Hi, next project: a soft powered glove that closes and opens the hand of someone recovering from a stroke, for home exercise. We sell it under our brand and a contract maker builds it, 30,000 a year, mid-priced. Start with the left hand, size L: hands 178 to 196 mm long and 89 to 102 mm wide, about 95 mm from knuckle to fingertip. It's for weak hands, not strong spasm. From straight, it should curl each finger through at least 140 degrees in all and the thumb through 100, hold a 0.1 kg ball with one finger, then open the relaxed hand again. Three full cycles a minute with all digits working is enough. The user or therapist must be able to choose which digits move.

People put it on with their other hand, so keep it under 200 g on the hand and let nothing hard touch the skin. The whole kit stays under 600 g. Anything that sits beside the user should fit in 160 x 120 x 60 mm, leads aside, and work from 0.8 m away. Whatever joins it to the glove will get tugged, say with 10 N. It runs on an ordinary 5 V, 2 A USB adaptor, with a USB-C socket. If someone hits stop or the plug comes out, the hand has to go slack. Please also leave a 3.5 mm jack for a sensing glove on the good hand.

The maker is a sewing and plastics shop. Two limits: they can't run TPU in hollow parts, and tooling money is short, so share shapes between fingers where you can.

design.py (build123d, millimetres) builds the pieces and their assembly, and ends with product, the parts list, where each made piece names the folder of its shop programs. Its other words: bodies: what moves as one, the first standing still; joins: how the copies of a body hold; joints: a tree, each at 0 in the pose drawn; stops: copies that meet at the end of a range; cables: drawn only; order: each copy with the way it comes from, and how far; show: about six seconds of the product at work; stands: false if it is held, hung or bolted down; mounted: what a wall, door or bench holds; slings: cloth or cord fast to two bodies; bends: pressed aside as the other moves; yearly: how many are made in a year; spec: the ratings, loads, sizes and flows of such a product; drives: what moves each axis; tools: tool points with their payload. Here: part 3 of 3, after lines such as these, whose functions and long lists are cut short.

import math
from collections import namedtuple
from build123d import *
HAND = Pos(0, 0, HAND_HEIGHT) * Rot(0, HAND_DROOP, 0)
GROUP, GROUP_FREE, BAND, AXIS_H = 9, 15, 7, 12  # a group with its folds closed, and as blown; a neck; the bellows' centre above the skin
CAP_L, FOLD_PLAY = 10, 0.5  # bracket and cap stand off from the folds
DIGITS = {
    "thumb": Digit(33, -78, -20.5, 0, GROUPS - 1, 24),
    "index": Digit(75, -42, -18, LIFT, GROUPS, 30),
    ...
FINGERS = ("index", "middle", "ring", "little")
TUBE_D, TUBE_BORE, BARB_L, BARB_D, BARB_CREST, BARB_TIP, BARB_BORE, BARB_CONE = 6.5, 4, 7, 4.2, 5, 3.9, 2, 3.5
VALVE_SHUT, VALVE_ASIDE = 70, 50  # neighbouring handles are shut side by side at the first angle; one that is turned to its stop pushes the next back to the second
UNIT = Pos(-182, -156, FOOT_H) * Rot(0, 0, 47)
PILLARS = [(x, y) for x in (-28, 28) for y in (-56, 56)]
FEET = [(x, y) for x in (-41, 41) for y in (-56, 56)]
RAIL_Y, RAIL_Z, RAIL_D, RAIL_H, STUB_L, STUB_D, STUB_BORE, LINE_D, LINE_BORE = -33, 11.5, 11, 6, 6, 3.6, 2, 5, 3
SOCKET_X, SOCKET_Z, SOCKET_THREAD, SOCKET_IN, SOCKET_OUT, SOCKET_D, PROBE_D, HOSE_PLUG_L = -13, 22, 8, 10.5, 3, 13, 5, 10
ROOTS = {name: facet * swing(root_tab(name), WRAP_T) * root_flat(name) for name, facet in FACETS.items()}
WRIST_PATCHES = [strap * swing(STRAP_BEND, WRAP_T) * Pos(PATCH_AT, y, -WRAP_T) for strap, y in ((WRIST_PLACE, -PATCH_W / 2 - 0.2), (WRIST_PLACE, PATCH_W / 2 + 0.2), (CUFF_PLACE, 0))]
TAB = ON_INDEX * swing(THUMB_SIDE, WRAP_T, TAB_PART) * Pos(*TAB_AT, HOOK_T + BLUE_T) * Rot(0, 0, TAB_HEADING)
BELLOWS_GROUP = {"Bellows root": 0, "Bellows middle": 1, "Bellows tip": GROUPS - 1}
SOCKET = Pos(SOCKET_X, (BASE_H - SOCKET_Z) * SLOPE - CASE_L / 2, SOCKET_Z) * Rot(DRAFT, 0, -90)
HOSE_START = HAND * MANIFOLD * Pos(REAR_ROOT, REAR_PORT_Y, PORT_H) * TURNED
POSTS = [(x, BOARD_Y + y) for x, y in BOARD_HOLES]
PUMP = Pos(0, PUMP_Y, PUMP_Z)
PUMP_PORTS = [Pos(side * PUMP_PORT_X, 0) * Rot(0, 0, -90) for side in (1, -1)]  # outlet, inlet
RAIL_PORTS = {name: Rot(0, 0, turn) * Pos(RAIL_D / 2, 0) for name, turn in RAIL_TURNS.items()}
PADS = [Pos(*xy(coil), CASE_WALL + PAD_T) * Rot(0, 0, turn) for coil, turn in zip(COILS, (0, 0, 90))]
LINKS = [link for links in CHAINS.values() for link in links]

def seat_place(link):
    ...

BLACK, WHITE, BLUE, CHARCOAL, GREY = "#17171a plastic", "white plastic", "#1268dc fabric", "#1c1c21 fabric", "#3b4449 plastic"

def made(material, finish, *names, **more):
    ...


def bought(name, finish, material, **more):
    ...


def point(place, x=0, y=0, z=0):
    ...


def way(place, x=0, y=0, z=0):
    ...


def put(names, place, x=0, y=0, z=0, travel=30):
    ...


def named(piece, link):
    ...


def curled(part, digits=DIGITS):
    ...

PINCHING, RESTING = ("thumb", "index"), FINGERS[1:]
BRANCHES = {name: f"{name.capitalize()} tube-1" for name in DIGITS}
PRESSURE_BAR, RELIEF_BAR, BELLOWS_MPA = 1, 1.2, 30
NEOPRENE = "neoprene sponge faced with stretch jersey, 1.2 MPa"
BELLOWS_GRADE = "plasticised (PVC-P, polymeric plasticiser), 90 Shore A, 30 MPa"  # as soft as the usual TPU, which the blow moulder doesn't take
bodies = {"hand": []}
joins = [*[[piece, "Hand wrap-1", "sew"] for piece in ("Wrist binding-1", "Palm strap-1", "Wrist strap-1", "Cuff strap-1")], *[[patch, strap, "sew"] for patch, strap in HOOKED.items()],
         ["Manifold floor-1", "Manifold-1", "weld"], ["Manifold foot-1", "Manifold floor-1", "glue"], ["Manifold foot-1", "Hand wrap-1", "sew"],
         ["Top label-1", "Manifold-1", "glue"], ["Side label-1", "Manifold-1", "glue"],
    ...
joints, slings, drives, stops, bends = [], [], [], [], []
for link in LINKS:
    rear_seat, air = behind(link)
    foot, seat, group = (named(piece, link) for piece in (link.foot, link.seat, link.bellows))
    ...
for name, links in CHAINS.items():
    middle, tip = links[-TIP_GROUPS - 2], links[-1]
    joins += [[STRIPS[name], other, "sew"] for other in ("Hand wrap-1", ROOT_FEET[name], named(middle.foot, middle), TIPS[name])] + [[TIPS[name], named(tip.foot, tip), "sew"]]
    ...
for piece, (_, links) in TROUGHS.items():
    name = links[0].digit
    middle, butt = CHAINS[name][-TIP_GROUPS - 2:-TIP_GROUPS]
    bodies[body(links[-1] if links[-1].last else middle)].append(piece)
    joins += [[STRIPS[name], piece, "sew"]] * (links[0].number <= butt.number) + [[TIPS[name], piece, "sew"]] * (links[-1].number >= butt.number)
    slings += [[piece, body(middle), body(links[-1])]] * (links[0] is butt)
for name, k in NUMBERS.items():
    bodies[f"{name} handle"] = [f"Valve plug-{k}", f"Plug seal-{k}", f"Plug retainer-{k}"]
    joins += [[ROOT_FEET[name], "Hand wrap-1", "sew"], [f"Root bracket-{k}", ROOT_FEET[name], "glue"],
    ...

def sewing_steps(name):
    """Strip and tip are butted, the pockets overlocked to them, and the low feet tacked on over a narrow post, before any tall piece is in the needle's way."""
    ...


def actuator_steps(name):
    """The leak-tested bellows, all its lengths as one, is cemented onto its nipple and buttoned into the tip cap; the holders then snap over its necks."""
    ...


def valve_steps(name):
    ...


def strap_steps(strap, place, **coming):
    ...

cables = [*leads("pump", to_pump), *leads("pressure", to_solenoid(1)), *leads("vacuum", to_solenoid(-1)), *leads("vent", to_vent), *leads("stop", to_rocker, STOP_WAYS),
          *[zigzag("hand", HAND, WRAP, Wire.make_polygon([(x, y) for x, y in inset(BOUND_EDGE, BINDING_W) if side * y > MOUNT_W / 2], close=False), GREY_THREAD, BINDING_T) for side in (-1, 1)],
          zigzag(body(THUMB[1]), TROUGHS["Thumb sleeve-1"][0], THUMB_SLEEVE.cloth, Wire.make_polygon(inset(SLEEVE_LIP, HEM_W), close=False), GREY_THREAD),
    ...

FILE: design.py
order = [
    {"put": ["Hand wrap-1"]}, put("Wrist binding-1", HAND, x=-1),
    *strap_steps("Wrist strap-1", WRIST_PATCHES[0], x=-1, z=1), *strap_steps("Cuff strap-1", WRIST_PATCHES[-1], x=-1, z=1), *strap_steps("Palm strap-1", TAB, x=1, travel=10),
    put("Manifold foot-1", HAND, z=1), *[step for name in DIGITS for step in sewing_steps(name)],
    *[step for name in DIGITS for step in actuator_steps(name)],
    *[step for name in DIGITS for step in valve_steps(name)],
    {"group": "manifold", "steps": [
        {"put": ["Manifold-1"]}, put("Manifold floor-1", HAND, z=-1), put("Top label-1", HAND, z=1), put("Side label-1", HAND, y=-1),
        put([f"@{name} valve" for name in FINGERS], HAND, x=1)]},
    put("@manifold", HAND, z=1),
    *[put(BRANCHES[name], HAND, z=1) for name in FINGERS],
    put("Thumb tube-1", HAND * ROOTS["thumb"], x=-1), put("@thumb valve", HAND * ROOTS["thumb"], x=-1), put("Thumb loop-1", HAND, x=-1),
    {"group": "air set", "steps": [
        {"put": ["Five way connector-1"]}, put("Link tube-1", UNIT, x=1), put("Link tube-2", UNIT, x=-1), put("Link tube-3", UNIT, y=-1),
        put("Sensor tube-1", UNIT * RAIL_PORTS["sensor"], x=1), put("Feed tube-1", UNIT * RAIL_PORTS["feed"], x=1),
        put("Pressure solenoid-1", UNIT, x=1), put("Vacuum solenoid-1", UNIT, x=-1), put("Vent solenoid-1", UNIT, y=1), put("Relief valve-1", UNIT, y=-1),
        put(["Outlet tube-1", "Inlet tube-1"], UNIT, y=1), put("Air pump-1", UNIT, y=1), put("Pump sleeve-1", UNIT, y=1, travel=60), put("Motor sleeve-1", UNIT, y=1)]},
    {"group": "board", "steps": [{"put": ["Control board-1"]}, put("Pressure sensor-1", UNIT, z=-1)]},
    {"group": "lid", "steps": [{"put": ["Unit lid-1"]}, put("Face panel-1", UNIT, z=1), put("Stop switch-1", UNIT, z=1)]},
    {"group": "pump unit", "steps": [
        {"put": ["Unit base-1"]}, put("Air socket-1", UNIT * SOCKET, x=1), put("Socket nut-1", UNIT * SOCKET, x=-1, travel=18),  # the nut is secured with a drop of epoxy, which ABS bears
        put([f"Solenoid pad-{k + 1}" for k in range(len(PADS))], UNIT, z=1, travel=40), put("@air set", UNIT, z=1, travel=40), put("Socket tube-1", UNIT, z=1, travel=40),
        put("@board", UNIT, z=1), put([f"Board screw-{k + 1}" for k in range(len(POSTS))], UNIT, z=1),
        put("@lid", UNIT, z=1), put([f"Case screw-{k + 1}" for k in range(len(PILLARS))], UNIT, z=-1, travel=45),
        put([f"Foot-{k + 1}" for k in range(len(FEET))], UNIT, z=-1)]},
    put("Supply hose-1", HOSE_START, x=1, travel=12), put("Hose plug-1", UNIT * SOCKET, x=-1), put("@pump unit", UNIT * SOCKET, x=-1)]

product = {
    "name": "Pneumatic hand rehabilitation glove",
    "yearly": 30000,
    "pieces": {
        **made("fabric", CHARCOAL, "Hand wrap", "Wrist strap", "Cuff strap", "Hook patch", "Thumb sleeve"),
        **made("fabric", "#33363a fabric", "Wrist binding"),
        **made("fabric", BLUE, "Palm strap", "Finger pocket", "Finger band", "Little band", "Thumb stall", "Long backing", "Short backing", "Tip backing", grade=NEOPRENE),
        **made("PVC", GREY, *BELLOWS_GROUP, grade=BELLOWS_GRADE, flexible=True),
        **made("ABS", BLACK, "Holder", "Tip cap", "Root bracket", "Root foot", "Knuckle foot", "Inlet nipple", "Manifold", "Manifold floor", "Manifold foot", "Valve body", "Plug retainer"),
        **made("ABS", "clear", "Holder foot", "Tip foot"),
        **made("ABS", WHITE, "Valve plug"),
        **made("TPE", "grey rubber", "Plug seal"),  # 40 Shore A, greased
        **made("PET", "#242226 plastic", "Top label", "Side label"),
        **made("foam", "dark grey foam", "Solenoid pad", "Pump sleeve", "Motor sleeve"),  # firm closed-cell EVA, 100 kg/m3
        **made("ABS", "#2b2d33 plastic", "Unit base", "Unit lid"),
        **made("PET", "clear", "Face panel", flexible=True),
        **made("FR4", "green", "Control board"),
        **{name: bought("silicone tube 4 x 6.5, cut to length", "#232326 rubber", "silicone", tube=TUBE_D)
           for name in (*[branch[:-2] for branch in BRANCHES.values()], "Thumb loop", "Supply hose")},
        **{name: bought("silicone tube 3 x 5, cut to length", "white rubber", "silicone", tube=LINE_D)
           for name in ("Link tube", "Feed tube", "Socket tube", "Outlet tube", "Inlet tube")},
        "Sensor tube": bought("silicone tube 2.5 x 5, cut to length", "white rubber", "silicone", tube=LINE_D),
        "Air pump": bought("370 diaphragm air pump 5 V 4.5 W, 2.5 L/min, +140 / -60 kPa", "zinc steel", "steel", grams=62),
        **{name: bought("3/2 solenoid air valve 5 V 1.1 W, 150 kPa, nose normally shut", "zinc steel", "steel", grams=16) for name in ("Pressure solenoid", "Vent solenoid")},
        "Vacuum solenoid": bought("3/2 solenoid air valve 5 V 1.1 W, 150 kPa, nose normally open", "zinc steel", "steel", grams=16),
        "Relief valve": bought("miniature air relief valve 120 kPa", WHITE, "acetal (POM)", grams=2),
        "Five way connector": bought("five-way barbed connector for 3 mm tube", WHITE, "PP", grams=1),
        "Pressure sensor": bought("pressure sensor XGZP6859D, -100 to 200 kPa", BLACK, "PPS-GF40", grams=1),
        "Air socket": bought("panel quick coupling M8 with latch and O-ring, for 3 mm tube", "nickel", "brass", grams=7,
                             threads=[{"male": True, "d": SOCKET_THREAD, "pitch": 1.25, "from": [0, 0, 0], "to": [-SOCKET_IN, 0, 0]}]),
        "Hose plug": bought("quick coupling plug for 4 mm tube", WHITE, "acetal (POM)", grams=1),
        "Stop switch": {"bought": "SWITCH rocker", "finish": "#c0281e plastic"},
        "Socket nut": {"bought": "ISO4032 M8"},
        "Case screw": {"bought": "TAPPING 2.9x9.5"},
        "Board screw": {"bought": "TAPPING 2.2x6.5"},
        "Foot": {"bought": "FOOT 10x3"},
    },
    "bodies": bodies, "joins": joins, "joints": joints, "stops": stops, "slings": slings, "bends": bends, "drives": drives, "cables": cables, "order": order,
    "tools": [{"on": named(link.seat, link), "at": point(seat_place(link), CAP_L), "payload_kg": 0.1} for link in LINKS if link.last],
    "stands": False, "mounted": ["Hand wrap-1"],  # the wearer's hand holds the glove; the pump unit stands on its feet
    "show": [{"move": curled(0), "seconds": 2}, {"move": {f"{name} valve": VALVE_SHUT for name in RESTING}, "seconds": 0.6},
             {"move": curled(1, PINCHING), "seconds": 2}, {"move": {f"{name} valve": 0 for name in RESTING}, "seconds": 0.6}, {"move": curled(1), "seconds": 2}],
    "spec": {
        "grams": 525,
        "volts": 5, "watts": 8,
        "loads": [{"in": "Manifold-1", "bar": RELIEF_BAR}, {"joint": "index valve", "newton_metres": 0.1},  # the working torque; forced with 0.6, the two stop teeth bear 20 MPa
                  {"on": "Manifold-1", "newtons": 10, "way": way(HAND, x=-1, z=1), "at": point(HOSE_START)}],  # a tug at the hose, three times what drags the pump unit
        "flows": [{"of": "air", "bar": PRESSURE_BAR, "in": point(UNIT * PUMP * PUMP_PORTS[0]), "out": point(link.end, 0, 0, AXIS_H),
                   "open": {f"{link.digit} valve": 0}, "shut": {f"{link.digit} valve": VALVE_ASIDE}, "bore": 1.5} for link in LINKS if link.last],
    },
}
